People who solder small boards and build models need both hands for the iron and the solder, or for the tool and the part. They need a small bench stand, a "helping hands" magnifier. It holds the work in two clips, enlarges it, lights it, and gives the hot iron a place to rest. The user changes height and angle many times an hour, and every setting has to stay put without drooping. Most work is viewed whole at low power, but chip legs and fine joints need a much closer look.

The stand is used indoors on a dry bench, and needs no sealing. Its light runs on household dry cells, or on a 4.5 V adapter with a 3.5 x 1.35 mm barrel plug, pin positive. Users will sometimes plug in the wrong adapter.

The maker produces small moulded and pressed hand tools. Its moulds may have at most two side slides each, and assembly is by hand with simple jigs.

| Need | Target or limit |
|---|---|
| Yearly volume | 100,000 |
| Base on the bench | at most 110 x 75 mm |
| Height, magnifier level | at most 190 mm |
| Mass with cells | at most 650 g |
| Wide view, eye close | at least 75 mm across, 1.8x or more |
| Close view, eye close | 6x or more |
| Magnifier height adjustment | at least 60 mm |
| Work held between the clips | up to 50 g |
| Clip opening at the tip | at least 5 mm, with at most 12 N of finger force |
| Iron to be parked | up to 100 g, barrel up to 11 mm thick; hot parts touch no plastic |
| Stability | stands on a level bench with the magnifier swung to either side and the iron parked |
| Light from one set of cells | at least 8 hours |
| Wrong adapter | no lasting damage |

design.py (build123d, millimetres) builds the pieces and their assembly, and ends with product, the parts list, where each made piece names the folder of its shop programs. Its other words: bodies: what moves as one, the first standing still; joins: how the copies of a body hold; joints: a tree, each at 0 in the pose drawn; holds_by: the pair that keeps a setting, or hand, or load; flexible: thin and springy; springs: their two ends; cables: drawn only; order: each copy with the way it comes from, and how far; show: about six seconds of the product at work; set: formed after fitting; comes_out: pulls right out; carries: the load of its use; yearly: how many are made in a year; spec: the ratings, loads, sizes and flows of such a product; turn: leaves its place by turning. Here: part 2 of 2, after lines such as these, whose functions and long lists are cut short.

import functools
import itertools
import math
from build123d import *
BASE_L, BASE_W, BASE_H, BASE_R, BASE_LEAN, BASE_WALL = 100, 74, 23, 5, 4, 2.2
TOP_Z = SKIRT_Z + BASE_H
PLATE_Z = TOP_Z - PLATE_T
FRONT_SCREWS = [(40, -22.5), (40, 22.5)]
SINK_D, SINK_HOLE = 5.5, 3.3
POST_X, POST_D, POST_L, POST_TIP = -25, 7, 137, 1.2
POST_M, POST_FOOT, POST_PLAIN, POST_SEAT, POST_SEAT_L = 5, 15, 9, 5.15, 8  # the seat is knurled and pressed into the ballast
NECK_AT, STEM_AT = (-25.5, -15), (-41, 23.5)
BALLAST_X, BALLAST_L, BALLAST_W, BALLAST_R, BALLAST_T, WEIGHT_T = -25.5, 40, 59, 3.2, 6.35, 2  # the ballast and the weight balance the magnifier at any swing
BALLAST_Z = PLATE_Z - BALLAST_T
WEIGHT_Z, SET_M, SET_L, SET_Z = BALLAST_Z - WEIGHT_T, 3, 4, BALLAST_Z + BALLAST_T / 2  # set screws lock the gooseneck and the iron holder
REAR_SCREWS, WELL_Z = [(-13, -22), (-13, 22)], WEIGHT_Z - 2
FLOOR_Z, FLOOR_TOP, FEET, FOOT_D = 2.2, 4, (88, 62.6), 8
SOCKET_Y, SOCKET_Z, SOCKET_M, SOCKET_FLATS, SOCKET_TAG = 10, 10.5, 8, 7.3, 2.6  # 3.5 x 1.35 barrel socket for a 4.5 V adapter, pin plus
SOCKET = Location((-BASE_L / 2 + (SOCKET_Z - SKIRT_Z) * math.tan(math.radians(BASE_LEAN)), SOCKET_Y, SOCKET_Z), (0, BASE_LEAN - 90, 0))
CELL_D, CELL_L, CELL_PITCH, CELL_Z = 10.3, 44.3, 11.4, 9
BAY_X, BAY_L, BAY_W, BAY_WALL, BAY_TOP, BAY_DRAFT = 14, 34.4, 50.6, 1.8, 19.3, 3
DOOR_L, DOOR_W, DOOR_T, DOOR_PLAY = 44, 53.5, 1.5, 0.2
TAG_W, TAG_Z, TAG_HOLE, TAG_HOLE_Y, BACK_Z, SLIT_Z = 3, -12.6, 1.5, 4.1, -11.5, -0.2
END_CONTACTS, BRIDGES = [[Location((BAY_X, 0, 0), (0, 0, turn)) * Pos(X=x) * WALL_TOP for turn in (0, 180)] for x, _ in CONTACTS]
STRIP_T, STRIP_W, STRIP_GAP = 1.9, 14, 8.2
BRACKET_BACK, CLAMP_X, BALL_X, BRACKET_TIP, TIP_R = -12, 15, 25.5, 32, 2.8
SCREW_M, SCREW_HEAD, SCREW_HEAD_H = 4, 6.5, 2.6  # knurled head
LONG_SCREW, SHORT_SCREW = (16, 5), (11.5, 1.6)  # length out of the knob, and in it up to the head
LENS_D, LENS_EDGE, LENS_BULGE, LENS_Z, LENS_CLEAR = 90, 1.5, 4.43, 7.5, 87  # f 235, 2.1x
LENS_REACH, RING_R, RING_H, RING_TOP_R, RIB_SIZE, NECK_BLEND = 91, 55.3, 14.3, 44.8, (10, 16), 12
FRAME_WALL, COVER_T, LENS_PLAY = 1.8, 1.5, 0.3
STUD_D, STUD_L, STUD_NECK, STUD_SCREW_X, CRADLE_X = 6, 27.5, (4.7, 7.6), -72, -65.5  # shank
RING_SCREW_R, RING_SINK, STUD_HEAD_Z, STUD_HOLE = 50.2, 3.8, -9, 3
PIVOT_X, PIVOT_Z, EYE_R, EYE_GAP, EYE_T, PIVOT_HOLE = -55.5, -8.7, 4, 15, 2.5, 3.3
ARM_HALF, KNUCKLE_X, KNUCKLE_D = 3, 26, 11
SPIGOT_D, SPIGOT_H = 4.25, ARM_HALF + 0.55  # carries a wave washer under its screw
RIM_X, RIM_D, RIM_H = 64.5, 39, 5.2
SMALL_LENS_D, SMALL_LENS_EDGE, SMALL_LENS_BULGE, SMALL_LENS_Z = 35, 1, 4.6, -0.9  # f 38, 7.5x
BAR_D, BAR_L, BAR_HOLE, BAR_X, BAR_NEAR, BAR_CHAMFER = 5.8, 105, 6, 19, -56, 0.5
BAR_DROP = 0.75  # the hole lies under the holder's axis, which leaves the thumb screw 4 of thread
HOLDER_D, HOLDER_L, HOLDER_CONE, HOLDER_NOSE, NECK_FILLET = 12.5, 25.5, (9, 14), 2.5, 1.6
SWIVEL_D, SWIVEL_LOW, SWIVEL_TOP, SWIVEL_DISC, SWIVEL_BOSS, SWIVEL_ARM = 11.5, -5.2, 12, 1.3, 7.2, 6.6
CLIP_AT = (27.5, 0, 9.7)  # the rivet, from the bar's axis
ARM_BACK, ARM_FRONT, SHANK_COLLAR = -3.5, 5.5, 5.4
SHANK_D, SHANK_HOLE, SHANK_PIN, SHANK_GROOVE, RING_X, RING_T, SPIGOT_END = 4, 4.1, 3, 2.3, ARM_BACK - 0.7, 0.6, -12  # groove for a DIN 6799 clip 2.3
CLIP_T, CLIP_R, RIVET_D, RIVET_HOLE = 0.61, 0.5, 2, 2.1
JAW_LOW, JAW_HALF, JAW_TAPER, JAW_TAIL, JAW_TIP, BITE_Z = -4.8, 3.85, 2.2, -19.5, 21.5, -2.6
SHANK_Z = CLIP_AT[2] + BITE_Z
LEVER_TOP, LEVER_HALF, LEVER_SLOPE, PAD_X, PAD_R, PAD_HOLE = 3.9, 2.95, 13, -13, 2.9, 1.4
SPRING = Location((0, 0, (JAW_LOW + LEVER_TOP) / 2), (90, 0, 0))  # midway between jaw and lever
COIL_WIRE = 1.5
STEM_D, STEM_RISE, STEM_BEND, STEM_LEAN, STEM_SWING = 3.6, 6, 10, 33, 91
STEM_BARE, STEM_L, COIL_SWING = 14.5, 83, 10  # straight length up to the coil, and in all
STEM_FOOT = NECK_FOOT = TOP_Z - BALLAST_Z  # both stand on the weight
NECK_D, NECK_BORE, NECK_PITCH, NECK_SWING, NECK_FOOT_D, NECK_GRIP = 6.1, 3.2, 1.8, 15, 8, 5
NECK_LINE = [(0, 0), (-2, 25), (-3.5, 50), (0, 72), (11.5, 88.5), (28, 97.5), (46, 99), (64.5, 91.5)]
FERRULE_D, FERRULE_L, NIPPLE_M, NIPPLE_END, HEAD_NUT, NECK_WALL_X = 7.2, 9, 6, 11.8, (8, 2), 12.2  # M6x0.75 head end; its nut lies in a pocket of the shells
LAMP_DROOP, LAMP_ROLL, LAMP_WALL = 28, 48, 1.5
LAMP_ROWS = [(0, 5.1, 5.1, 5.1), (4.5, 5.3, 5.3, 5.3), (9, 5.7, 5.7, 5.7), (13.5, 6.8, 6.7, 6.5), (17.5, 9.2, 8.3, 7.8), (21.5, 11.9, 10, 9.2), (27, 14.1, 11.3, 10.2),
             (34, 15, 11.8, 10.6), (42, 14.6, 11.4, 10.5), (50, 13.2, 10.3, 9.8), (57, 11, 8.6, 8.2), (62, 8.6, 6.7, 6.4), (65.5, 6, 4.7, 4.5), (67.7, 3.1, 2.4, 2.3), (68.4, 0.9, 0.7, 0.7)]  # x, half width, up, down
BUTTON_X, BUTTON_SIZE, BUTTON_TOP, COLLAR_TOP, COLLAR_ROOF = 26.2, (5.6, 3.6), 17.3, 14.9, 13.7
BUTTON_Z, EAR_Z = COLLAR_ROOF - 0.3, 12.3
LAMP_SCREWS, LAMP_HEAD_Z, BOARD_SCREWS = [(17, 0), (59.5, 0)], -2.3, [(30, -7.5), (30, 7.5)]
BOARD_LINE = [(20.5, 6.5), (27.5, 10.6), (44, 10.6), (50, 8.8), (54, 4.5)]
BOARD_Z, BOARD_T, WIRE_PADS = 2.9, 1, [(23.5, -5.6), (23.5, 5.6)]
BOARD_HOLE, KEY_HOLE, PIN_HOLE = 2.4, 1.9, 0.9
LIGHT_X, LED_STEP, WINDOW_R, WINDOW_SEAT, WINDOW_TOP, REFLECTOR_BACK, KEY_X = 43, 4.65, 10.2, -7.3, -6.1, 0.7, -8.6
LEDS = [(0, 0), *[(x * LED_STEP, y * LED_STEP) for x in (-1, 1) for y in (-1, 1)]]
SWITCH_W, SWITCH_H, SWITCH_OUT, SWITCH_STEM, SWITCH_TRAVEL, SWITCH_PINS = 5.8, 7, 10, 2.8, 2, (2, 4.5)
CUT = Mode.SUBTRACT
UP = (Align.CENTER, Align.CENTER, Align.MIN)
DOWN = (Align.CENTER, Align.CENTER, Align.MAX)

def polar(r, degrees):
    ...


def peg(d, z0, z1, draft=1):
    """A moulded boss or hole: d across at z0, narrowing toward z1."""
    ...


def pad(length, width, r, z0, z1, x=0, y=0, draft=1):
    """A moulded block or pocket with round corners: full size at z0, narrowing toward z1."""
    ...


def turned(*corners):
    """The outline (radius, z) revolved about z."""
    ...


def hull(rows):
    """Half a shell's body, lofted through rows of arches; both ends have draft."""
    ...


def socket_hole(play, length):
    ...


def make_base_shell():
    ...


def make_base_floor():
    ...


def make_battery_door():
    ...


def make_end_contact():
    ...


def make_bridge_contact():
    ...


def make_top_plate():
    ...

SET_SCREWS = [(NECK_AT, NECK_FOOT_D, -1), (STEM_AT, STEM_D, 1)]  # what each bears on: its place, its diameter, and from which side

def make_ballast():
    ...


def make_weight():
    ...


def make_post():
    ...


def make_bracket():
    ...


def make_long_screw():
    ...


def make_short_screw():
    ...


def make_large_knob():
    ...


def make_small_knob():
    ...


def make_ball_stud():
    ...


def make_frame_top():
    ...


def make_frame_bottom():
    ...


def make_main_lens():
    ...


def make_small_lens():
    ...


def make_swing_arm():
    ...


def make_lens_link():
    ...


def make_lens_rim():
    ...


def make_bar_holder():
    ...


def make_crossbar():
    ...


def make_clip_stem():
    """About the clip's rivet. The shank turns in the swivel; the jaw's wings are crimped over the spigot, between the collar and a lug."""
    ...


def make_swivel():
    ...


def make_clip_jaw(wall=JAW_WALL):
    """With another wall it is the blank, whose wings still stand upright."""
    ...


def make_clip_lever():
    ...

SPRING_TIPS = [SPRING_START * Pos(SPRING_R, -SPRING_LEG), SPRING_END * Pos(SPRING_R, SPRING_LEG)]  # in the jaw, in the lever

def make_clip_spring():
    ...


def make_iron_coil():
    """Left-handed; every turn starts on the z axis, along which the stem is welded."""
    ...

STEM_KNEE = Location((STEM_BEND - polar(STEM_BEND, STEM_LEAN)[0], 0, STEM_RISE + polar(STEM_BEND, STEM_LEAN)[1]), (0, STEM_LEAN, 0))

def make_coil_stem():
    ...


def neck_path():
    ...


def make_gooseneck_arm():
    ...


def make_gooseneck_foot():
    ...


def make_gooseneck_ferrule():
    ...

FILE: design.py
def neck_seat():
    """Takes the gooseneck's ferrule, and the nut that is tightened on it and keeps the head from turning or pulling off."""
    flats, high = HEAD_NUT
    with BuildPart() as seat:
        with BuildSketch(Plane.YZ.offset(FERRULE_L - 1)):
            RegularPolygon(flats / 2 + 0.05, 6, major_radius=False)
        extrude(amount=high + 2)
        add(pad(high + 0.2, 2 * flats, 0, 0, flats, x=FERRULE_L + high / 2, draft=0.5) + pad(high + 0.2, 2 * flats, 0, 0, -flats, x=FERRULE_L + high / 2, draft=0.5), mode=Mode.INTERSECT)
        for d, deep in (FERRULE_D, FERRULE_L + 1), (NIPPLE_M + 0.3, NECK_WALL_X + 0.3):
            Cylinder(d / 2, deep, rotation=(0, 90, 0), align=UP)
    return seat.part


def make_grommet():
    """Lines an end of the gooseneck's bore and grips the two leads."""
    return turned((1, -4), (NECK_BORE / 2 + 0.1, -4), (NECK_BORE / 2 + 0.1, 0), (2.5, 0), (2.5, 1), (1, 1))


def lamp_bodies(side):
    """The outside of the upper (1) or lower (-1) shell, and the room in it."""
    rows = [(x, half, up if side > 0 else down, 0.55 if side > 0 else 0.5 + half / 65) for x, half, up, down in LAMP_ROWS]
    inner = []
    for before, (x, half, high, full), after in zip(rows[1:], rows[2:-2], rows[3:]):
        walls = [LAMP_WALL * math.hypot(1, (after[k] - before[k]) / (after[0] - before[0])) for k in (1, 2)]
        inner.append((x, half - walls[0], side * (high - walls[1]), full))
    return hull([(x, half, side * high, full) for x, half, high, full in rows]), hull(inner) - pad(2 * NECK_WALL_X, 30, 0, 0, side * 10, draft=-1)


def oval(size, z0, z1, grow=0.0, spread=-0.1):
    """The button's outline, grown at z0 and spreading toward z1."""
    with BuildPart() as part:
        for z, more in (z0, grow), (z1, grow + spread):
            with BuildSketch(Plane((BUTTON_X, 0, z))):
                Ellipse(size[0] + more, size[1] + more)
        loft()
    return part.part


def make_lamp_top():
    outside, inside = lamp_bodies(1)
    with BuildPart() as shell:
        add(outside)
        add(oval(BUTTON_SIZE, COLLAR_TOP, 6, 2.3, 2))
        fillet(shell.edges().group_by(Axis.Z)[-1], 0.8)
        with BuildPart(mode=Mode.PRIVATE) as room:
            add([inside, oval(BUTTON_SIZE, COLLAR_ROOF, 4, 1.2, 1.6)])
            with Locations(*LAMP_SCREWS):
                add(peg(4.6, -0.8, COLLAR_TOP, -1), mode=CUT)
        add([room.part, neck_seat(), oval(BUTTON_SIZE, COLLAR_TOP, COLLAR_ROOF, 0.4, -0.05)], mode=CUT)
        with Locations(*LAMP_SCREWS):
            add(peg(4.6, -0.8, 0, -1))  # sets the shells to each other
            add(peg(1.8, -0.8, 5, 0.5), mode=CUT)
    return shell.part


def make_lamp_bottom():
    outside, inside = lamp_bodies(-1)
    with BuildPart() as shell:
        add(outside)
        with BuildPart(mode=Mode.PRIVATE) as room:
            add(inside)
            with Locations(*LAMP_SCREWS):
                add(peg(7, 0, -12, -1), mode=CUT)
            with Locations((LIGHT_X, 0)):
                add(peg(2 * WINDOW_R + 3.2, -5, -12, -1), mode=CUT)
            with Locations(*BOARD_SCREWS):
                add(peg(4.6, BOARD_Z, -12, -1), mode=CUT)
        add([room.part, neck_seat()], mode=CUT)
        with Locations(*BOARD_SCREWS):
            add(peg(4.6, BOARD_Z, 0, -1))
            add(peg(1.8, BOARD_Z, -7, 0.5), mode=CUT)
        with Locations(*LAMP_SCREWS):
            add([peg(4.85, 0, -0.8), peg(2.5, LAMP_HEAD_Z, -0.8), peg(4.9, -12, LAMP_HEAD_Z)], mode=CUT)
        with Locations((LIGHT_X, 0)):
            add([peg(2 * WINDOW_R + 1.1, -4, WINDOW_SEAT), peg(2 * WINDOW_R - 1.9, WINDOW_SEAT, -12, -3)], mode=CUT)
    return shell.part


def ear_gap():
    """Between the button's ears, which pass the switch's body."""
    return pad(SWITCH_W + 0.8, 12, 0, BUTTON_Z, EAR_Z, x=BUTTON_X, draft=-3)


def make_button():
    with BuildPart() as button:
        add(oval(BUTTON_SIZE, BUTTON_Z, BUTTON_TOP))
        fillet(button.edges().group_by(Axis.Z)[-1], 1.7)
        add(oval(BUTTON_SIZE, EAR_Z, BUTTON_Z, 0.9, -0.03))  # the ears keep it under the collar
        add(ear_gap(), mode=CUT)
        with Locations((BUTTON_X, 0, BOARD_Z + BOARD_T + SWITCH_OUT)):  # pressed on the stem as far as the switch's travel allows
            add(pad(SWITCH_STEM + 1.9, SWITCH_STEM + 1.9, 0.5, 0, SWITCH_H + SWITCH_TRAVEL - SWITCH_OUT + 0.05))
            add([pad(SWITCH_STEM - 0.08, SWITCH_STEM - 0.08, 0, 0, -1, draft=0), peg(1.6, 0, 1.8)], mode=CUT)
            with GridLocations(6.8, 0, 2, 1):  # cored to an even wall
                add(peg(1.9, -2, 1.7), mode=CUT)
    return button.part


def make_window():  # dished to clear the LEDs
    r, seat, top = WINDOW_R, WINDOW_SEAT, WINDOW_TOP
    return turned((0, seat - 1.3), (r - 2.1, seat - 1.3), (r - 1.1, seat), (r, seat), (r - 0.05, top), (r - 1.4, top), (r - 2.8, seat - 0.1), (0, seat - 0.1))


def make_reflector():
    r, top, back = WINDOW_R, BOARD_Z - 0.1, REFLECTOR_BACK
    with BuildPart() as cup:
        add(turned((0, back - 1.3), (r - 2.5, back - 1.3), (r - 1.2, back - 3.3), (r - 1, WINDOW_TOP), (r, WINDOW_TOP), (r + 0.6, top), (r - 0.4, top), (r - 0.5, back), (0, back)))
        with Locations(*LEDS):
            add(peg(5.4, back, WINDOW_SEAT, -1), mode=CUT)
        with Locations((KEY_X, 0)):  # keys it to the board
            add(peg(1.6, back, BOARD_Z + BOARD_T))
    return cup.part


def make_led_board():
    with BuildPart() as board:
        with BuildSketch():
            Polygon(*[(x, -y) for x, y in BOARD_LINE], *BOARD_LINE[::-1], align=None)
            with Locations(*BOARD_SCREWS):
                Circle(BOARD_HOLE / 2, mode=CUT)
            with Locations((LIGHT_X + KEY_X, 0)):
                Circle(KEY_HOLE / 2, mode=CUT)
            with Locations((BUTTON_X, 0)), GridLocations(*SWITCH_PINS, 3, 2):
                Circle(PIN_HOLE / 2, mode=CUT)
        extrude(amount=BOARD_T)
    return board.part


# ---------------------------------------------------------------- standard parts

def pan_screw(d, length, point):
    with BuildPart() as screw:
        add(turned((0, -length), (0.1 * d if point else 0.38 * d, -length), (d / 2, (0.8 * d if point else 0.12 * d) - length), (d / 2, 0), (0.94 * d, 0), (0.94 * d, 0.4 * d), (0.6 * d, 0.8 * d), (0, 0.8 * d)))
        with Locations((0, 0, 0.8 * d)), PolarLocations(0, 2, angular_range=180):
            Box(d, 0.2 * d, 0.8 * d, mode=CUT)
    return screw.part


def sunk_screw(d, head, length, crown=0.0):
    with BuildPart() as screw:
        add(turned((0, -length), (0.1 * d, -length), (d / 2, 0.7 * d - length), (d / 2, (d - head) / 2), (head / 2, 0), (0, crown)))
        with PolarLocations(0, 2, angular_range=180):
            Box(d, 0.2 * d, 0.7 * d, mode=CUT)
    return screw.part


def nut(d, flats, high):
    with BuildPart() as part:
        with BuildSketch():
            RegularPolygon(flats / 2, 6, major_radius=False)
            Circle(d / 2, mode=CUT)
        extrude(amount=high)
    return part.part


def washer(bore, d, high):
    return turned((bore / 2, 0), (d / 2, 0), (d / 2, high), (bore / 2, high))


def wave_spring(bore, d, strip, high, waves=3):
    """Two waves make a curved washer."""
    edges = [Edge.make_spline([(*polar(r, angle), (high - strip) / 2 * (1 + polar(1, waves * angle)[0])) for angle in range(0, 360, 15)], periodic=True) for r in (bore / 2, d / 2)]
    return Solid.extrude(Face.make_surface_from_curves(*edges), (0, 0, strip))


def make_set_screw():
    with BuildPart() as screw:
        add(turned((0, -SET_L), (0.38 * SET_M, -SET_L), (SET_M / 2, 0.12 * SET_M - SET_L), (SET_M / 2, 0), (0, 0)))
        with BuildSketch():
            RegularPolygon(SET_M / 4, 6, major_radius=False)
        extrude(amount=-SET_M / 2, mode=CUT)
    return screw.part


def make_retaining_clip():
    """Open toward +y."""
    with BuildPart() as clip:
        add(washer(SHANK_GROOVE, 6, RING_T))
        Box(1.94, 6, 3 * RING_T, align=(Align.CENTER, Align.MIN, Align.CENTER), mode=CUT)
    return clip.part


def make_lock_nut():
    with BuildPart() as part:
        add([nut(3, 5.5, 2.4), turned((1.5, 2.4), (2.6, 2.4), (2.2, 4), (1.5, 4))])
    return part.part


def make_rivet():
    half, r = JAW_HALF + 0.06, RIVET_D / 2
    return turned((r - 0.3, -half - 0.3), (1.5, -half - 0.3), (1.5, -half), (r, -half), (r, half), (1.4, half), (1.4, half + 0.3), (r - 0.3, half + 0.3))


def make_cell():
    r = CELL_D / 2
    return turned((0, 0), (r - 0.4, 0), (r, 0.5), (r, CELL_L - 1.7), (r - 0.4, CELL_L - 1.2), (1.85, CELL_L - 1.2), (1.85, CELL_L), (0, CELL_L))


def make_socket_body():
    with BuildPart() as body:
        add([socket_hole(0, 12), turned((0, 0), (5.1, 0), (5.1, 1), (4.6, 1.5), (0, 1.5))])
        with Locations((0, 0, 1.5)):
            Hole(1.95, 9)
    return body.part


def make_socket_metal():
    with BuildPart() as metal:
        with Locations((0, 0, -7.5)):
            Cylinder(0.65, 8, align=UP)
        with Locations((0, 0, -12)), GridLocations(0, SOCKET_TAG, 1, 3):
            Box(1.6, 0.3, 5, align=DOWN)
    return metal.part


def make_socket_nut():
    with BuildPart() as part:
        with Locations(Location((0, 0, -4), (0, 0, 30))):
            add(nut(SOCKET_M + 0.04, 10, 2))
    return part.part


def make_switch_body():
    with BuildPart() as body:
        Box(SWITCH_W, SWITCH_W, SWITCH_H, align=UP)
        chamfer(body.edges().group_by(Axis.Z)[-1], 0.3)
        with Locations((0, 0, 0.4 * SWITCH_H)), GridLocations(0, SWITCH_W, 1, 2):
            Box(0.4 * SWITCH_W, 0.4, 1.4, mode=CUT)
        with Locations((0, 0, SWITCH_H)):
            Box(SWITCH_STEM + 0.2, SWITCH_STEM + 0.2, 3, mode=CUT)
        with Locations((0, 0, SWITCH_H - 0.7)):
            Box(SWITCH_STEM + 1.2, SWITCH_STEM + 1.2, SWITCH_TRAVEL + 1.2, align=DOWN, mode=CUT)
        with Locations((0, 0, -1.25)), GridLocations(*SWITCH_PINS, 3, 2):
            Box(0.6, 0.3, 4.5)
    return body.part

def make_switch_stem():
    with BuildPart() as stem:
        with Locations((0, 0, SWITCH_H - 1.75)):
            Box(SWITCH_STEM + 1, SWITCH_STEM + 1, 1, align=UP)
            Box(SWITCH_STEM, SWITCH_STEM, SWITCH_OUT - SWITCH_H + 1.75, align=UP)
        chamfer(stem.edges().group_by(Axis.Z)[-1], 0.3)
    return stem.part


# ---------------------------------------------------------------- the pose

UPPER = Location((POST_X, 0, 146), (0, 0, -6))
LOWER = Location((POST_X, 0, 42.5), (0, 0, 0))
LENS_BALL = UPPER * Pos(X=BALL_X) * Rot(Z=3) * Rot(Y=2.8) * Rot(X=-2.5)
FRAME = LENS_BALL * Pos(LENS_REACH, 0, STUD_D / 2)
ARM = FRAME * Location((PIVOT_X, 0, PIVOT_Z), (0, 10, 0))
BAR_BALL = LOWER * Location((BALL_X, 0, 0), (0, 3, 0))

BAR = BAR_BALL * Pos(BAR_X, 0, -BAR_DROP)
SWIVELS = [BAR * Location((0, y, 0), (0, -roll, 0)) for y, roll in ((-49, 15), (43.5, 6))]  # the far one's knob rolls past the base's edge
CLIPS = [swivel * Pos(CLIP_AT) for swivel in SWIVELS]
SHANKS = [swivel * Location((0, 0, SHANK_Z), (0, -90, 0)) for swivel in SWIVELS]  # z runs back along each clip's stem
NECK = Location((*NECK_AT, TOP_Z), (0, 0, NECK_SWING))
LAMP = NECK * Location((NECK_LINE[-1][0], 0, NECK_LINE[-1][1]), (0, LAMP_DROOP, 0)) * Rot(X=LAMP_ROLL)
SWITCH = LAMP * Pos(BUTTON_X, 0, BOARD_Z + BOARD_T)
STEM = Location((*STEM_AT, TOP_Z), (0, 0, STEM_SWING))
CLAMP_KNOBS = [bracket * Pos(CLAMP_X, 0, STRIP_GAP / 2 + STRIP_T) for bracket in (UPPER, LOWER)]
LOCK_KNOBS = [at * Pos(Z=d / 2 + SHORT_SCREW[0]) for at, d in [(UPPER * Rot(Y=-90), POST_D), (LOWER * Rot(Y=-90), POST_D), (BAR, BAR_D), *[(s * Rot(Y=-90), BAR_D) for s in SWIVELS]]]
FLIP = Rot(X=180)

if __name__ == "__main__":
    bracket, swivel, jaw, lever, spring = make_bracket(), make_swivel(), make_clip_jaw(), make_clip_lever(), make_clip_spring()
    large_knob, small_knob, small_screw = make_large_knob(), make_small_knob(), pan_screw(2.2, 6.5, True)
    assembly = Compound(children=[
        Location() * make_base_shell(),  # Base shell-1
        Location() * make_base_floor(),  # Base floor-1
        Pos(X=BAY_X) * make_battery_door(),  # Battery door-1
        Location() * make_top_plate(),  # Top plate-1
        Location() * make_ballast(),  # Ballast-1
        Pos(Z=WEIGHT_Z) * make_weight(),  # Weight-1
        *[Location((x, y + side * (d / 2 + SET_L), SET_Z), (-90 * side, 0, 0)) * make_set_screw() for (x, y), d, side in SET_SCREWS],  # Set screw
        *[at * make_end_contact() for at in END_CONTACTS],  # End contact
        *[at * make_bridge_contact() for at in BRIDGES],  # Bridge contact
        *[Location((BAY_X + k * CELL_PITCH, 0, CELL_Z), (-90 if k else 90, 0, 0)) * Pos(Z=-CELL_L / 2) * make_cell() for k in (-1, 0, 1)],  # Cell
        SOCKET * make_socket_body(),  # Socket body-1
        SOCKET * make_socket_metal(),  # Socket contacts-1
        SOCKET * Pos(Z=2 - BASE_WALL) * make_socket_nut(),  # Socket nut-1
        *[Pos(*at, TOP_Z) * sunk_screw(2.9, SINK_D, 9.5, 0.3) for at in FRONT_SCREWS],  # Plate screw
        *[Pos(*at, WELL_Z) * FLIP * pan_screw(3, 8, False) for at in REAR_SCREWS],  # Floor screw
        *[at * Pos(Z=FLOOR_Z) * Cylinder(FOOT_D / 2, FLOOR_Z, align=DOWN) for at in GridLocations(*FEET, 2, 2)],  # Foot
        Pos(POST_X, 0, TOP_Z) * make_post(),  # Post-1
        Pos(POST_X, 0, WEIGHT_Z) * FLIP * washer(5.1, 9.2, 1.2),  # Post washer-1
        Pos(POST_X, 0, WEIGHT_Z - 1.2) * FLIP * nut(POST_M, 8, 2.5),  # Post nut-1
        *[at * bracket for at in (UPPER, LOWER)],  # Bracket
        *[at * make_long_screw() for at in CLAMP_KNOBS],  # Long screw
        *[at * large_knob for at in CLAMP_KNOBS],  # Large knob
        *[at * make_short_screw() for at in LOCK_KNOBS],  # Short screw
        *[at * small_knob for at in LOCK_KNOBS],  # Small knob
        LENS_BALL * Rot(Y=90) * make_ball_stud(),  # Ball stud-1
        FRAME * make_frame_top(),  # Frame top-1
        FRAME * make_frame_bottom(),  # Frame bottom-1
        FRAME * Pos(Z=LENS_Z) * make_main_lens(),  # Main lens-1
        FRAME * Pos(STUD_SCREW_X, 0, STUD_HEAD_Z) * FLIP * pan_screw(2.9, 16, True),  # Stud screw-1
        *[FRAME * at * Pos(Z=-COVER_T) * FLIP * sunk_screw(2.2, RING_SINK, 6.5) for at in PolarLocations(RING_SCREW_R, 3)],  # Ring screw
        ARM * make_swing_arm(),  # Swing arm-1
        ARM * Location((0, -EYE_GAP / 2 - EYE_T, 0), (90, 0, 0)) * pan_screw(3, 25, False),  # Pivot screw-1
        ARM * Location((0, EYE_GAP / 2 + EYE_T, 0), (-90, 0, 0)) * make_lock_nut(),  # Pivot nut-1
        ARM * make_lens_link(),  # Lens link-1
        ARM * Pos(KNUCKLE_X, 0, ARM_HALF - 0.15) * wave_spring(4.4, 7.5, 0.15, SPIGOT_H - ARM_HALF + 0.15),  # Wave washer-1
        ARM * Pos(KNUCKLE_X, 0, SPIGOT_H) * washer(2.7, 6, 0.5),  # Link washer-1
        ARM * Pos(KNUCKLE_X, 0, SPIGOT_H + 0.5) * small_screw,  # Small screw-1
        ARM * make_lens_rim(),  # Lens rim-1
        ARM * Pos(RIM_X, 0, SMALL_LENS_Z) * make_small_lens(),  # Small lens-1
        BAR_BALL * Rot(Y=90) * make_bar_holder(),  # Bar holder-1
        BAR * Location((0, BAR_NEAR, 0), (-90, 0, 0)) * make_crossbar(),  # Crossbar-1
        *[at * swivel for at in SWIVELS],  # Swivel
        *[at * make_clip_stem() for at in CLIPS],  # Clip stem
        *[at * Pos(Z=-ARM_BACK - 0.2) * wave_spring(3.2, 7, 0.3, ARM_BACK - RING_X + 0.2, 2) for at in SHANKS],  # Stem washer
        *[at * Pos(Z=-RING_X) * make_retaining_clip() for at in SHANKS],  # Retaining clip
        *[at * jaw for at in CLIPS],  # Clip jaw
        *[at * Rot(Y=LEVER_SLOPE) * lever for at in CLIPS],  # Clip lever
        *[at * SPRING * spring for at in CLIPS],  # Clip spring
        *[at * Rot(X=90) * make_rivet() for at in CLIPS],  # Clip rivet
        STEM * make_coil_stem(),  # Coil stem-1
        STEM * STEM_KNEE * Rot(Z=COIL_SWING) * Pos(-(STEM_D + COIL_WIRE) / 2, 0, STEM_BARE) * make_iron_coil(),  # Iron coil-1
        NECK * make_gooseneck_foot(),  # Gooseneck foot-1
        NECK * make_gooseneck_arm(),  # Gooseneck arm-1
        LAMP * Rot(Y=90) * make_gooseneck_ferrule(),  # Gooseneck ferrule-1
        LAMP * Location((FERRULE_L, 0, 0), (0, 90, 90)) * nut(NIPPLE_M, *HEAD_NUT),  # Gooseneck nut-1
        *[at * make_grommet() for at in (NECK * Pos(Z=-NECK_FOOT) * FLIP, LAMP * Pos(X=NIPPLE_END) * Rot(Y=90))],  # Grommet
        LAMP * make_lamp_top(),  # Lamp top-1
        LAMP * make_lamp_bottom(),  # Lamp bottom-1
        LAMP * Pos(X=LIGHT_X) * make_window(),  # Window-1
        LAMP * Pos(X=LIGHT_X) * make_reflector(),  # Reflector-1
        LAMP * Pos(Z=BOARD_Z) * make_led_board(),  # LED board-1
        SWITCH * make_switch_body(),  # Switch body-1
        SWITCH * make_switch_stem(),  # Switch stem-1
        LAMP * make_button(),  # Button-1
        *[LAMP * Pos(*at, BOARD_Z + BOARD_T) * small_screw for at in BOARD_SCREWS],  # Small screw
        *[LAMP * Pos(*at, LAMP_HEAD_Z) * FLIP * small_screw for at in LAMP_SCREWS],  # Small screw
    ])


def point(at, *where):
    return list((at * Pos(*where)).position) if where else list(at.position)


def way(at, *direction):
    return list((at * Pos(*direction)).position - at.position)


def made(name, material, finish, **more):
    return {name: {"folder": name.lower().replace(" ", "_"), "material": material, "finish": finish, **more}}


def thread(d, pitch, start, end, male=True):
    return {"male": male, "d": d, "pitch": pitch, "from": start, "to": end}


def clamped(name, kind, on, at, axis, span, holds_by, **more):
    return {"name": name, "type": kind, "on": on, "moves": name, "at": point(at), "axis": way(at, *axis), "range": span, "holds_by": holds_by, **more}


BLACK = "#1d1d20 plastic"
GOOSENECK = "gooseneck 6.1 mm x 150, plain 8 mm ferrule and M6x0.75 end, holds 0.12 N m"
SOCKET_UNIT = "DC barrel socket, panel 3.5 x 1.35, M8, 12 V 1 A"
SWITCH_UNIT = "PCB latching push switch 5.8 x 5.8, self-locking"
KNOBS = {  # the body that carries each thumb screw, its place, screw and knob
    "lens clamp": ("height", CLAMP_KNOBS[0], "Long screw-1", "Large knob-1"), "bar clamp": ("work height", CLAMP_KNOBS[1], "Long screw-2", "Large knob-2"),
    **{f"{on} lock": (on, at, f"Short screw-{k}", f"Small knob-{k}") for k, (on, at) in enumerate(zip(("height", "work height", "holder", "near swivel", "far swivel"), LOCK_KNOBS), 1)}}
SIDES = list(zip((1, 2), ("near", "far"), SWIVELS, CLIPS))
LAMP_ASIDE = {"lamp": -52}
UNDER = FLOOR_TOP + 1.3  # the leads run along the floor, under the weight
X, Y, Z = [1, 0, 0], [0, 1, 0], [0, 0, 1]


def back(axis):
    return [-v for v in axis]


def put(copies, direction, travel, at=Location(), **more):
    return {"put": copies.split(", "), "from": way(at, *direction), "travel": travel, **more}


def group(name, first, *steps):
    return {"group": name, "steps": [{"put": first.split(", ")}, *steps]}


def fit_knob(name):
    return put(f"@{name}", Z, 20, KNOBS[name][1])


def lead(finish, *stations):
    return {"d": 1, "finish": finish, "through": [[body, list(at), list(direction)] for body, at, direction in stations]}


def tag(contact):
    return "base", point(contact, 0, TAG_HOLE_Y, TAG_Z), way(contact, 0, 0, 1)


def socket_tag(y, leaving):
    return "base", point(SOCKET, 0, y, -16), way(SOCKET, 0, 0, -leaving)


def up_the_neck(side):
    path, pad_at = neck_path(), WIRE_PADS[side > 0]
    return [*[("base", point(NECK, 0, 0.6 * side, z - TOP_Z), Z) for z in (UNDER + 1.8, BALLAST_Z - 1)], *[("lamp", point(NECK, path @ (k / 12) + Vector(0, 0.6 * side, 0)), way(NECK, path % (k / 12))) for k in range(13)],
            ("lamp", point(LAMP, NIPPLE_END + 1, 0.6 * side, 0), way(LAMP, *X)), ("lamp", point(LAMP, 17, 4.4 * side, 1), way(LAMP, *X)), ("lamp", point(LAMP, *pad_at, BOARD_Z), way(LAMP, *Z))]


product = {
    "name": "Helping-hands soldering stand with magnifier and LED lamp",
    "yearly": 100000,
    "pieces": {
        **{k: v for name in ("Base shell", "Base floor", "Battery door", "Large knob", "Small knob", "Frame top", "Frame bottom", "Swing arm", "Lens link", "Lens rim", "Lamp top", "Lamp bottom", "Button")
           for k, v in made(name, "ABS", BLACK).items()},
        **made("Top plate", "steel DC01", "#1d1d20 paint"),
        **made("Ballast", "mild steel S235", "zinc steel", threads=[*[thread(SET_M, 0.5, [*at, BALLAST_Z], [*at, PLATE_Z], False) for at in REAR_SCREWS],
                                                                    *[thread(SET_M, 0.5, [x, side * BALLAST_W / 2, SET_Z], [x, y + side * d / 2, SET_Z], False) for (x, y), d, side in SET_SCREWS]]),
        **made("Weight", "mild steel S235", "zinc steel"),
        **made("End contact", "phosphor bronze", "nickel", flexible=True),
        **made("Bridge contact", "phosphor bronze", "nickel", flexible=True),
        **made("Post", "cold-heading steel C10C", "nickel", threads=[thread(POST_M, 0.8, [0, 0, -POST_PLAIN], [0, 0, -POST_FOOT])]),
        **made("Bracket", "steel C45", "nickel", threads=[thread(SCREW_M, 0.7, [CLAMP_X, 0, -STRIP_GAP / 2], [CLAMP_X, 0, -STRIP_GAP / 2 - STRIP_T], False),
                                                         thread(SCREW_M, 0.7, [BRACKET_BACK, 0, 0], [BRACKET_BACK + STRIP_T, 0, 0], False)]),
        **made("Long screw", "cold-heading steel C10C", "nickel", threads=[thread(SCREW_M, 0.7, [0, 0, 0], [0, 0, -LONG_SCREW[0]])]),
        **made("Short screw", "cold-heading steel C10C", "nickel", threads=[thread(SCREW_M, 0.7, [0, 0, 0], [0, 0, -SHORT_SCREW[0]])]),
        **made("Ball stud", "cold-heading steel C10C", "nickel"),
        **made("Bar holder", "free-cutting steel 11SMnPb30", "nickel", threads=[thread(SCREW_M, 0.7, [-HOLDER_D / 2, 0, BAR_X], [BAR_DROP - 2, 0, BAR_X], False)]),
        **made("Crossbar", "free-cutting steel 11SMnPb30", "nickel"),
        **made("Swivel", "zinc", "chrome", threads=[thread(SCREW_M, 0.7, [-SWIVEL_BOSS, 0, 0], [-2, 0, 0], False)]),
        **made("Clip stem", "zinc", "chrome"),
        **made("Clip jaw", "structural steel S355", "nickel", set=True),  # hard-rolled strip of that yield, as is the lever
        **made("Clip lever", "structural steel S355", "nickel"),
        **made("Clip spring", "spring steel", "steel", flexible=True),
        **made("Coil stem", "mild steel S235", "chrome"),
        **made("Iron coil", "mild steel S235", "chrome"),
        **made("Window", "acrylic", "clear"),
        **made("Reflector", "ABS", "chrome"),  # vacuum-metallised with aluminium
        **made("LED board", "FR4", "white plastic"),
        "Main lens": {"bought": "magnifier lens 90 mm, biconvex, f 235 mm, edge 1.5, acrylic", "material": "acrylic", "finish": "clear", "grams": 45},
        "Small lens": {"bought": "magnifier lens 35 mm, biconvex, f 38 mm, edge 1, acrylic", "material": "acrylic", "finish": "clear", "grams": 6.5},
        "Grommet": {"bought": "sleeve grommet 2 x 3.4 x 5, silicone", "material": "silicone", "finish": "black rubber", "grams": 0.05},
        "Gooseneck foot": {"bought": GOOSENECK, "material": "brass", "finish": "nickel", "grams": 2},
        "Gooseneck arm": {"bought": GOOSENECK, "material": "steel", "finish": "chrome", "grams": 23},
        "Gooseneck ferrule": {"bought": GOOSENECK, "material": "brass", "finish": "nickel", "grams": 2, "threads": [thread(NIPPLE_M, 0.75, [0, 0, FERRULE_L], [0, 0, NIPPLE_END])]},
        "Gooseneck nut": {"bought": "thin panel nut M6x0.75, hexagon 8, 2 thick, brass", "material": "brass", "finish": "nickel", "grams": 0.5, "threads": [thread(NIPPLE_M, 0.75, [0, 0, 0], [0, 0, HEAD_NUT[1]], False)]},
        "Foot": {"bought": "self-adhesive rubber pad 8 x 2.2, flat, die-cut", "material": "rubber", "finish": "black rubber", "grams": 0.13},
        "Socket body": {"bought": SOCKET_UNIT, "material": "pa6, glass-filled", "finish": "black plastic", "grams": 0.8, "threads": [thread(SOCKET_M, 0.75, [0, 0, -12], [0, 0, 0])]},
        "Socket contacts": {"bought": SOCKET_UNIT, "material": "brass, nickel-plated", "finish": "nickel", "grams": 0.2},
        "Socket nut": {"bought": SOCKET_UNIT, "material": "brass, nickel-plated", "finish": "nickel", "grams": 0.6, "threads": [thread(SOCKET_M, 0.75, [0, 0, -3.9], [0, 0, -2.1], False)]},
        "Switch body": {"bought": SWITCH_UNIT, "material": "pa66", "finish": "black plastic", "grams": 0.4},
        "Switch stem": {"bought": SWITCH_UNIT, "material": "pom", "finish": "white plastic", "grams": 0.05},
        "Plate screw": {"bought": "countersunk tapping screw ISO 7050 2.9 x 9.5, cross recess", "material": "steel", "finish": "blackened steel", "grams": 0.5, "threads": [thread(2.9, -1.1, [0, 0, -1.3], [0, 0, -9.5])]},
        "Ring screw": {"bought": "countersunk tapping screw ISO 7050 2.2 x 6.5, cross recess", "material": "steel", "finish": "blackened steel", "grams": 0.2, "threads": [thread(2.2, -0.8, [0, 0, -0.8], [0, 0, -6.5])]},
        "Clip rivet": {"bought": "tubular rivet 2 x 0.3 x 9, DIN 7340, steel, as set", "material": "steel", "finish": "nickel", "grams": 0.12, "set": True},
        "Wave washer": {"bought": "wave spring washer 7.5 x 4.4 x 0.15, 15 N", "material": "spring steel", "finish": "blackened steel", "grams": 0.04, "flexible": True},
        "Stem washer": {"bought": "curved spring washer 7 x 3.2 x 0.3, 50 N", "material": "spring steel", "finish": "blackened steel", "grams": 0.07, "flexible": True},
        "Post washer": {"bought": "spring lock washer M5, DIN 127 B, 5.1 x 9.2 x 1.2", "material": "zinc steel", "finish": "zinc steel", "grams": 0.4},
        "Pivot screw": {"bought": "ISO7045 M3x25", "finish": "blackened steel"},
        "Pivot nut": {"bought": "ISO10511 M3", "finish": "blackened steel"},
        **{name: {"bought": size} for name, size in {"Cell": "CELL AAA", "Floor screw": "ISO7045 M3x8", "Post nut": "ISO4035 M5", "Set screw": "ISO4026 M3x4", "Retaining clip": "DIN6799 2.3",
                                                     "Stud screw": "TAPPING 2.9x16", "Small screw": "TAPPING 2.2x6.5", "Link washer": "ISO7089 M2.5"}.items()},
    },

    "bodies": {
        "base": ["Base shell-1"],
        "height": ["Bracket-1"],
        "magnifier": ["Ball stud-1", "Frame top-1", "Frame bottom-1", "Main lens-1", "Stud screw-1", "Ring screw-1", "Ring screw-2", "Ring screw-3", "Pivot screw-1", "Pivot nut-1"],
        "swing arm": ["Swing arm-1"],
        "small lens": ["Lens link-1", "Wave washer-1", "Link washer-1", "Small screw-1", "Lens rim-1", "Small lens-1"],
        "work height": ["Bracket-2"],
        "holder": ["Bar holder-1"],
        "bar": ["Crossbar-1"],
        **{f"{side} swivel": [f"Swivel-{k}"] for k, side, *_ in SIDES},
        **{f"{side} jaw": [f"{name}-{k}" for name in ("Clip stem", "Stem washer", "Retaining clip", "Clip jaw", "Clip rivet", "Clip spring")] for k, side, *_ in SIDES},
        **{f"{side} clip": [f"Clip lever-{k}"] for k, side, *_ in SIDES},
        "lamp": ["Gooseneck arm-1", "Gooseneck ferrule-1", "Gooseneck nut-1", "Grommet-2", "Lamp top-1", "Lamp bottom-1", "Window-1", "Reflector-1", "LED board-1", "Switch body-1", *[f"Small screw-{k}" for k in range(2, 6)]],
        "button": ["Button-1", "Switch stem-1"],
        **{name: [screw, grip] for name, (_, _, screw, grip) in KNOBS.items()},
    },

    "joins": [
        *[[grip, screw, "overmould"] for _, _, screw, grip in KNOBS.values()],
        *[[f"Foot-{k}", "Base floor-1", "glue"] for k in range(1, 5)],
        *[[f"{kind} contact-{k}", "Base floor-1", "snap"] for kind in ("End", "Bridge") for k in (1, 2)],
        ["Battery door-1", "Base floor-1", "snap"],
        ["Post-1", "Ballast-1", "press"],
        ["Button-1", "Switch stem-1", "press"],
        ["Iron coil-1", "Coil stem-1", "weld"],  # resistance welded where each turn crosses
        ["Small lens-1", "Lens rim-1", "snap"],
        ["Lens rim-1", "Lens link-1", "snap"],
        *[[f"Clip jaw-{k}", f"Clip stem-{k}", "crimp"] for k in (1, 2)],
        *[[f"Clip rivet-{k}", f"Clip jaw-{k}", "stake"] for k in (1, 2)],
        ["Switch body-1", "LED board-1", "solder"],
        ["Grommet-1", "Gooseneck foot-1", "press"],
        ["Grommet-2", "Gooseneck ferrule-1", "press"],
    ],
    "joints": [
        clamped("height", "turn-slide", "base", UPPER, Z, {"slide": [-73, 21], "turn": [-180, 180]}, ["Short screw-1", "Post-1"], comes_out=True, after={"height lock": 180, **LAMP_ASIDE}),
        clamped("magnifier", "ball", "height", LENS_BALL, X, {"tilt": [-49, 64], "lean": [-108, 108], "turn": [-180, 180]}, ["Bracket-1", "Ball stud-1"], after={"lens clamp": 90, **LAMP_ASIDE}),
        clamped("swing arm", "hinge", "magnifier", ARM, Y, [-16, 80], ["Frame bottom-1", "Swing arm-1"], after=LAMP_ASIDE),
        clamped("small lens", "hinge", "swing arm", ARM * Pos(X=KNUCKLE_X), Z, [-103, 103], ["Wave washer-1", "Swing arm-1"]),
        clamped("work height", "turn-slide", "base", LOWER, Z, {"slide": [-8, 56], "turn": [-37, 40]}, ["Short screw-2", "Post-1"], after={"work height lock": 180}),
        clamped("holder", "ball", "work height", BAR_BALL, X, {"tilt": [-79, 48], "lean": [-39, 78], "turn": [-15, 20]}, ["Bracket-2", "Bar holder-1"], after={"bar clamp": 90}),
        clamped("bar", "turn-slide", "holder", BAR, Y, {"slide": [-30, 35], "turn": [-180, 64]}, ["Short screw-3", "Crossbar-1"], after={"holder lock": 180}),
        clamped("near swivel", "turn-slide", "bar", SWIVELS[0], back(Y), {"slide": [-35, 20], "turn": [-73, 180]}, ["Short screw-4", "Crossbar-1"], comes_out=True, after={"near swivel lock": 180}),
        clamped("far swivel", "turn-slide", "bar", SWIVELS[1], Y, {"slide": [-30, 20], "turn": [-180, 64]}, ["Short screw-5", "Crossbar-1"], comes_out=True, after={"far swivel lock": 180}),
        *[{"name": f"{side} jaw", "type": "hinge", "on": f"{side} swivel", "moves": f"{side} jaw", "at": point(at, 0, 0, SHANK_Z), "axis": way(at, *X), "holds_by": [f"Stem washer-{k}", f"Swivel-{k}"]} for k, side, at, _ in SIDES],
        *[{"name": f"{side} clip", "type": "hinge", "on": f"{side} jaw", "moves": f"{side} clip", "at": point(at), "axis": way(at, *back(Y)), "range": [0, 20]} for _, side, _, at in SIDES],
        {"name": "lamp", "type": "hinge", "on": "base", "moves": "lamp", "at": point(NECK), "axis": Z, "range": [-90, 45], "holds_by": ["Gooseneck foot-1", "Gooseneck arm-1"]},  # the arm bends every way, and friction between its turns holds it
        {"name": "button", "type": "slide", "on": "lamp", "moves": "button", "at": point(SWITCH), "axis": way(SWITCH, *back(Z)), "range": [0, SWITCH_TRAVEL]},
        *[{"name": name, "type": "screw", "on": on, "moves": name, "at": point(at), "axis": way(at, *Z), "pitch": 0.7, "range": [0, 360 * turns], "comes_out": True} for (name, (on, at, _, _)), turns in zip(KNOBS.items(), (24, 24, 13, 13, 7, 7, 7))],
    ],
    "springs": [{"copy": f"Clip spring-{k}", "from": [f"{side} jaw", point(at * SPRING * SPRING_TIPS[0])], "to": [f"{side} clip", point(at * SPRING * SPRING_TIPS[1])]} for k, side, _, at in SIDES],
    "cables": [  # the cells' minus passes the socket's break contact, so a plug cuts them off
        lead("red pvc", tag(END_CONTACTS[0]), ("base", (15, 29, 10), back(X)), ("base", (-4.5, 30, UNDER), back(X)), ("base", (-22, 29, UNDER), back(X)), ("base", (-31, 17, UNDER), back(Y)), socket_tag(0, -1)),
        lead("black pvc", tag(END_CONTACTS[1]), ("base", (-1, -29.5, 9), back(X)), ("base", (-6, -30, UNDER), back(X)), ("base", (-28, -28, UNDER), back(X)), ("base", (-38, -10, UNDER), Y), ("base", (-37, 5, UNDER), Y), socket_tag(SOCKET_TAG, -1)),
        lead("red pvc", socket_tag(0, 1), ("base", (-33, 4, UNDER), back(Y)), ("base", (-32, -8, UNDER), back(Y)), ("base", (-28, -13, UNDER), X), *up_the_neck(1)),
        lead("black pvc", socket_tag(-SOCKET_TAG, 1), ("base", (-34.5, 3, UNDER), back(Y)), ("base", (-33.5, -9, UNDER), back(Y)), ("base", (-28, -15.5, UNDER), X), *up_the_neck(-1)),
    ],
    "order": [
        *[group(name, screw, put(grip, Z, 15, at)) for name, (_, at, screw, grip) in KNOBS.items()],  # each knob is moulded round its screw
        group("iron holder", "Coil stem-1", put("Iron coil-1", back(X), 10, STEM * STEM_KNEE)),
        group("bar bracket", "Bracket-2", put("Bar holder-1", X, 20, LOWER), fit_knob("bar clamp"), fit_knob("work height lock")),  # the legs of each bracket spring apart for its ball
        {"put": ["Top plate-1"]},
        put("Ballast-1", back(Z), 10), put("Post-1", Z, 25), put("Weight-1", back(Z), 17), put("Post washer-1", back(Z), 8), put("Post nut-1", back(Z), 8),
        put("@bar bracket", Z, 130), put("@iron holder", Z, 10), put("Set screw-2", Y, 6),
        group("neck", "Gooseneck foot-1, Gooseneck arm-1, Gooseneck ferrule-1", put("Gooseneck nut-1", X, 5, LAMP), put("Grommet-1", back(Z), 6), put("Grommet-2", X, 6, LAMP)),
        put("@neck", Z, 12), put("Set screw-1", back(Y), 12),
        group("shell", "Base shell-1", put("Socket body-1, Socket contacts-1", Z, 20, SOCKET), put("Socket nut-1", back(Z), 18, SOCKET)),
        put("@shell", back(Z), 30),
        group("floor", "Base floor-1", *[put(f"End contact-{k}, Bridge contact-{k}", Z, 16, at) for k, at in enumerate(END_CONTACTS, 1)], put("Foot-1, Foot-2, Foot-3, Foot-4", back(Z), 5)),
        put("@floor", back(Z), 25), put("Plate screw-1, Plate screw-2", Z, 11), put("Floor screw-1, Floor screw-2", back(Z), 25),
        put("Cell-1, Cell-2, Cell-3", back(Z), 16),
        {"put": ["Battery door-1"], "turn": {"at": [BAY_X - DOOR_L / 2 - DOOR_PLAY, 0, FLOOR_Z], "axis": Y, "angle": 16}, "path": [[2.5, 0, -0.7], [0, 0, -15]]},
        group("board", "LED board-1", put("Switch body-1, Switch stem-1", Z, 5, LAMP), put("Button-1", Z, 5, LAMP)),
        group("light", "Lamp bottom-1", put("Window-1", Z, 12, LAMP), put("Reflector-1", Z, 12, LAMP), put("@board", Z, 12, LAMP), put("Small screw-2, Small screw-3", Z, 10, LAMP)),
        put("@light", back(Z), 20, LAMP), put("Lamp top-1", Z, 20, LAMP), put("Small screw-4, Small screw-5", back(Z), 15, LAMP),
        put("Crossbar-1", back(Y), 60, BAR), fit_knob("holder lock"),
        *[step for k, side, _, at in SIDES for step in (
            group(f"{side} jaws", f"Clip stem-{k}", put(f"Clip jaw-{k}", back(Z), 8, at), put(f"Clip spring-{k}", Z, 10, at), put(f"Clip lever-{k}", Z, 10, at), put(f"Clip rivet-{k}", back(Y), 10, at)),
            group(f"{side} hand", f"Swivel-{k}", put(f"@{side} jaws", X, 13, at), put(f"Stem washer-{k}", back(X), 5, at), put(f"Retaining clip-{k}", back(Y), 9, at), fit_knob(f"{side} swivel lock")),
            put(f"@{side} hand", back(Y) if k == 1 else Y, 20, BAR))],
        group("rim", "Lens rim-1", put("Small lens-1", Z, 12, ARM)),
        group("arm", "Lens link-1", put("Swing arm-1", Z, 8, ARM), put("Wave washer-1", Z, 5, ARM), put("Link washer-1", Z, 5, ARM), put("Small screw-1", Z, 10, ARM), put("@rim", X, 12, ARM)),
        group("frame", "Frame top-1", put("Main lens-1", back(Z), 20, FRAME), put("Ball stud-1", back(Z), 10, FRAME), put("Frame bottom-1", back(Z), 15, FRAME),
              put("Stud screw-1, Ring screw-1, Ring screw-2, Ring screw-3", back(Z), 22, FRAME), put("@arm", back(Z), 15, FRAME), put("Pivot screw-1", back(Y), 27, ARM), put("Pivot nut-1", Y, 8, ARM),
              put("Bracket-1", back(X), 20, UPPER), fit_knob("lens clamp"), fit_knob("height lock")),
        put("@frame", Z, 25),
    ],
    "show": [
        {"move": {"near clip": 18, "far clip": 18}, "seconds": 0.8}, {"move": {"near clip": 0, "far clip": 0}, "seconds": 0.6}, {"move": {"near jaw": 90}, "seconds": 0.6},
        {"move": {"button": SWITCH_TRAVEL}, "seconds": 0.4}, {"light": True, "move": {"button": 1.3}, "seconds": 0.5},
        {"move": {"height lock": 180}, "seconds": 0.6}, {"move": {"height.slide": 7}, "seconds": 0.9}, {"move": {"height lock": 0}, "seconds": 0.6},
        {"move": {"small lens": -70}, "seconds": 1}, {"move": {"small lens": 0}, "seconds": 1},
    ],
    "carries": [{"on": ["Clip jaw-1", "Clip jaw-2"], "newtons": 0.5}],
    "spec": {"size": [None, None, 162], "grams": 596, "volts": 4.5, "watts": 0.4, "run_hours": 10, "loads": [{"on": "Iron coil-1", "newtons": 1}]},  # grams without the cells
}
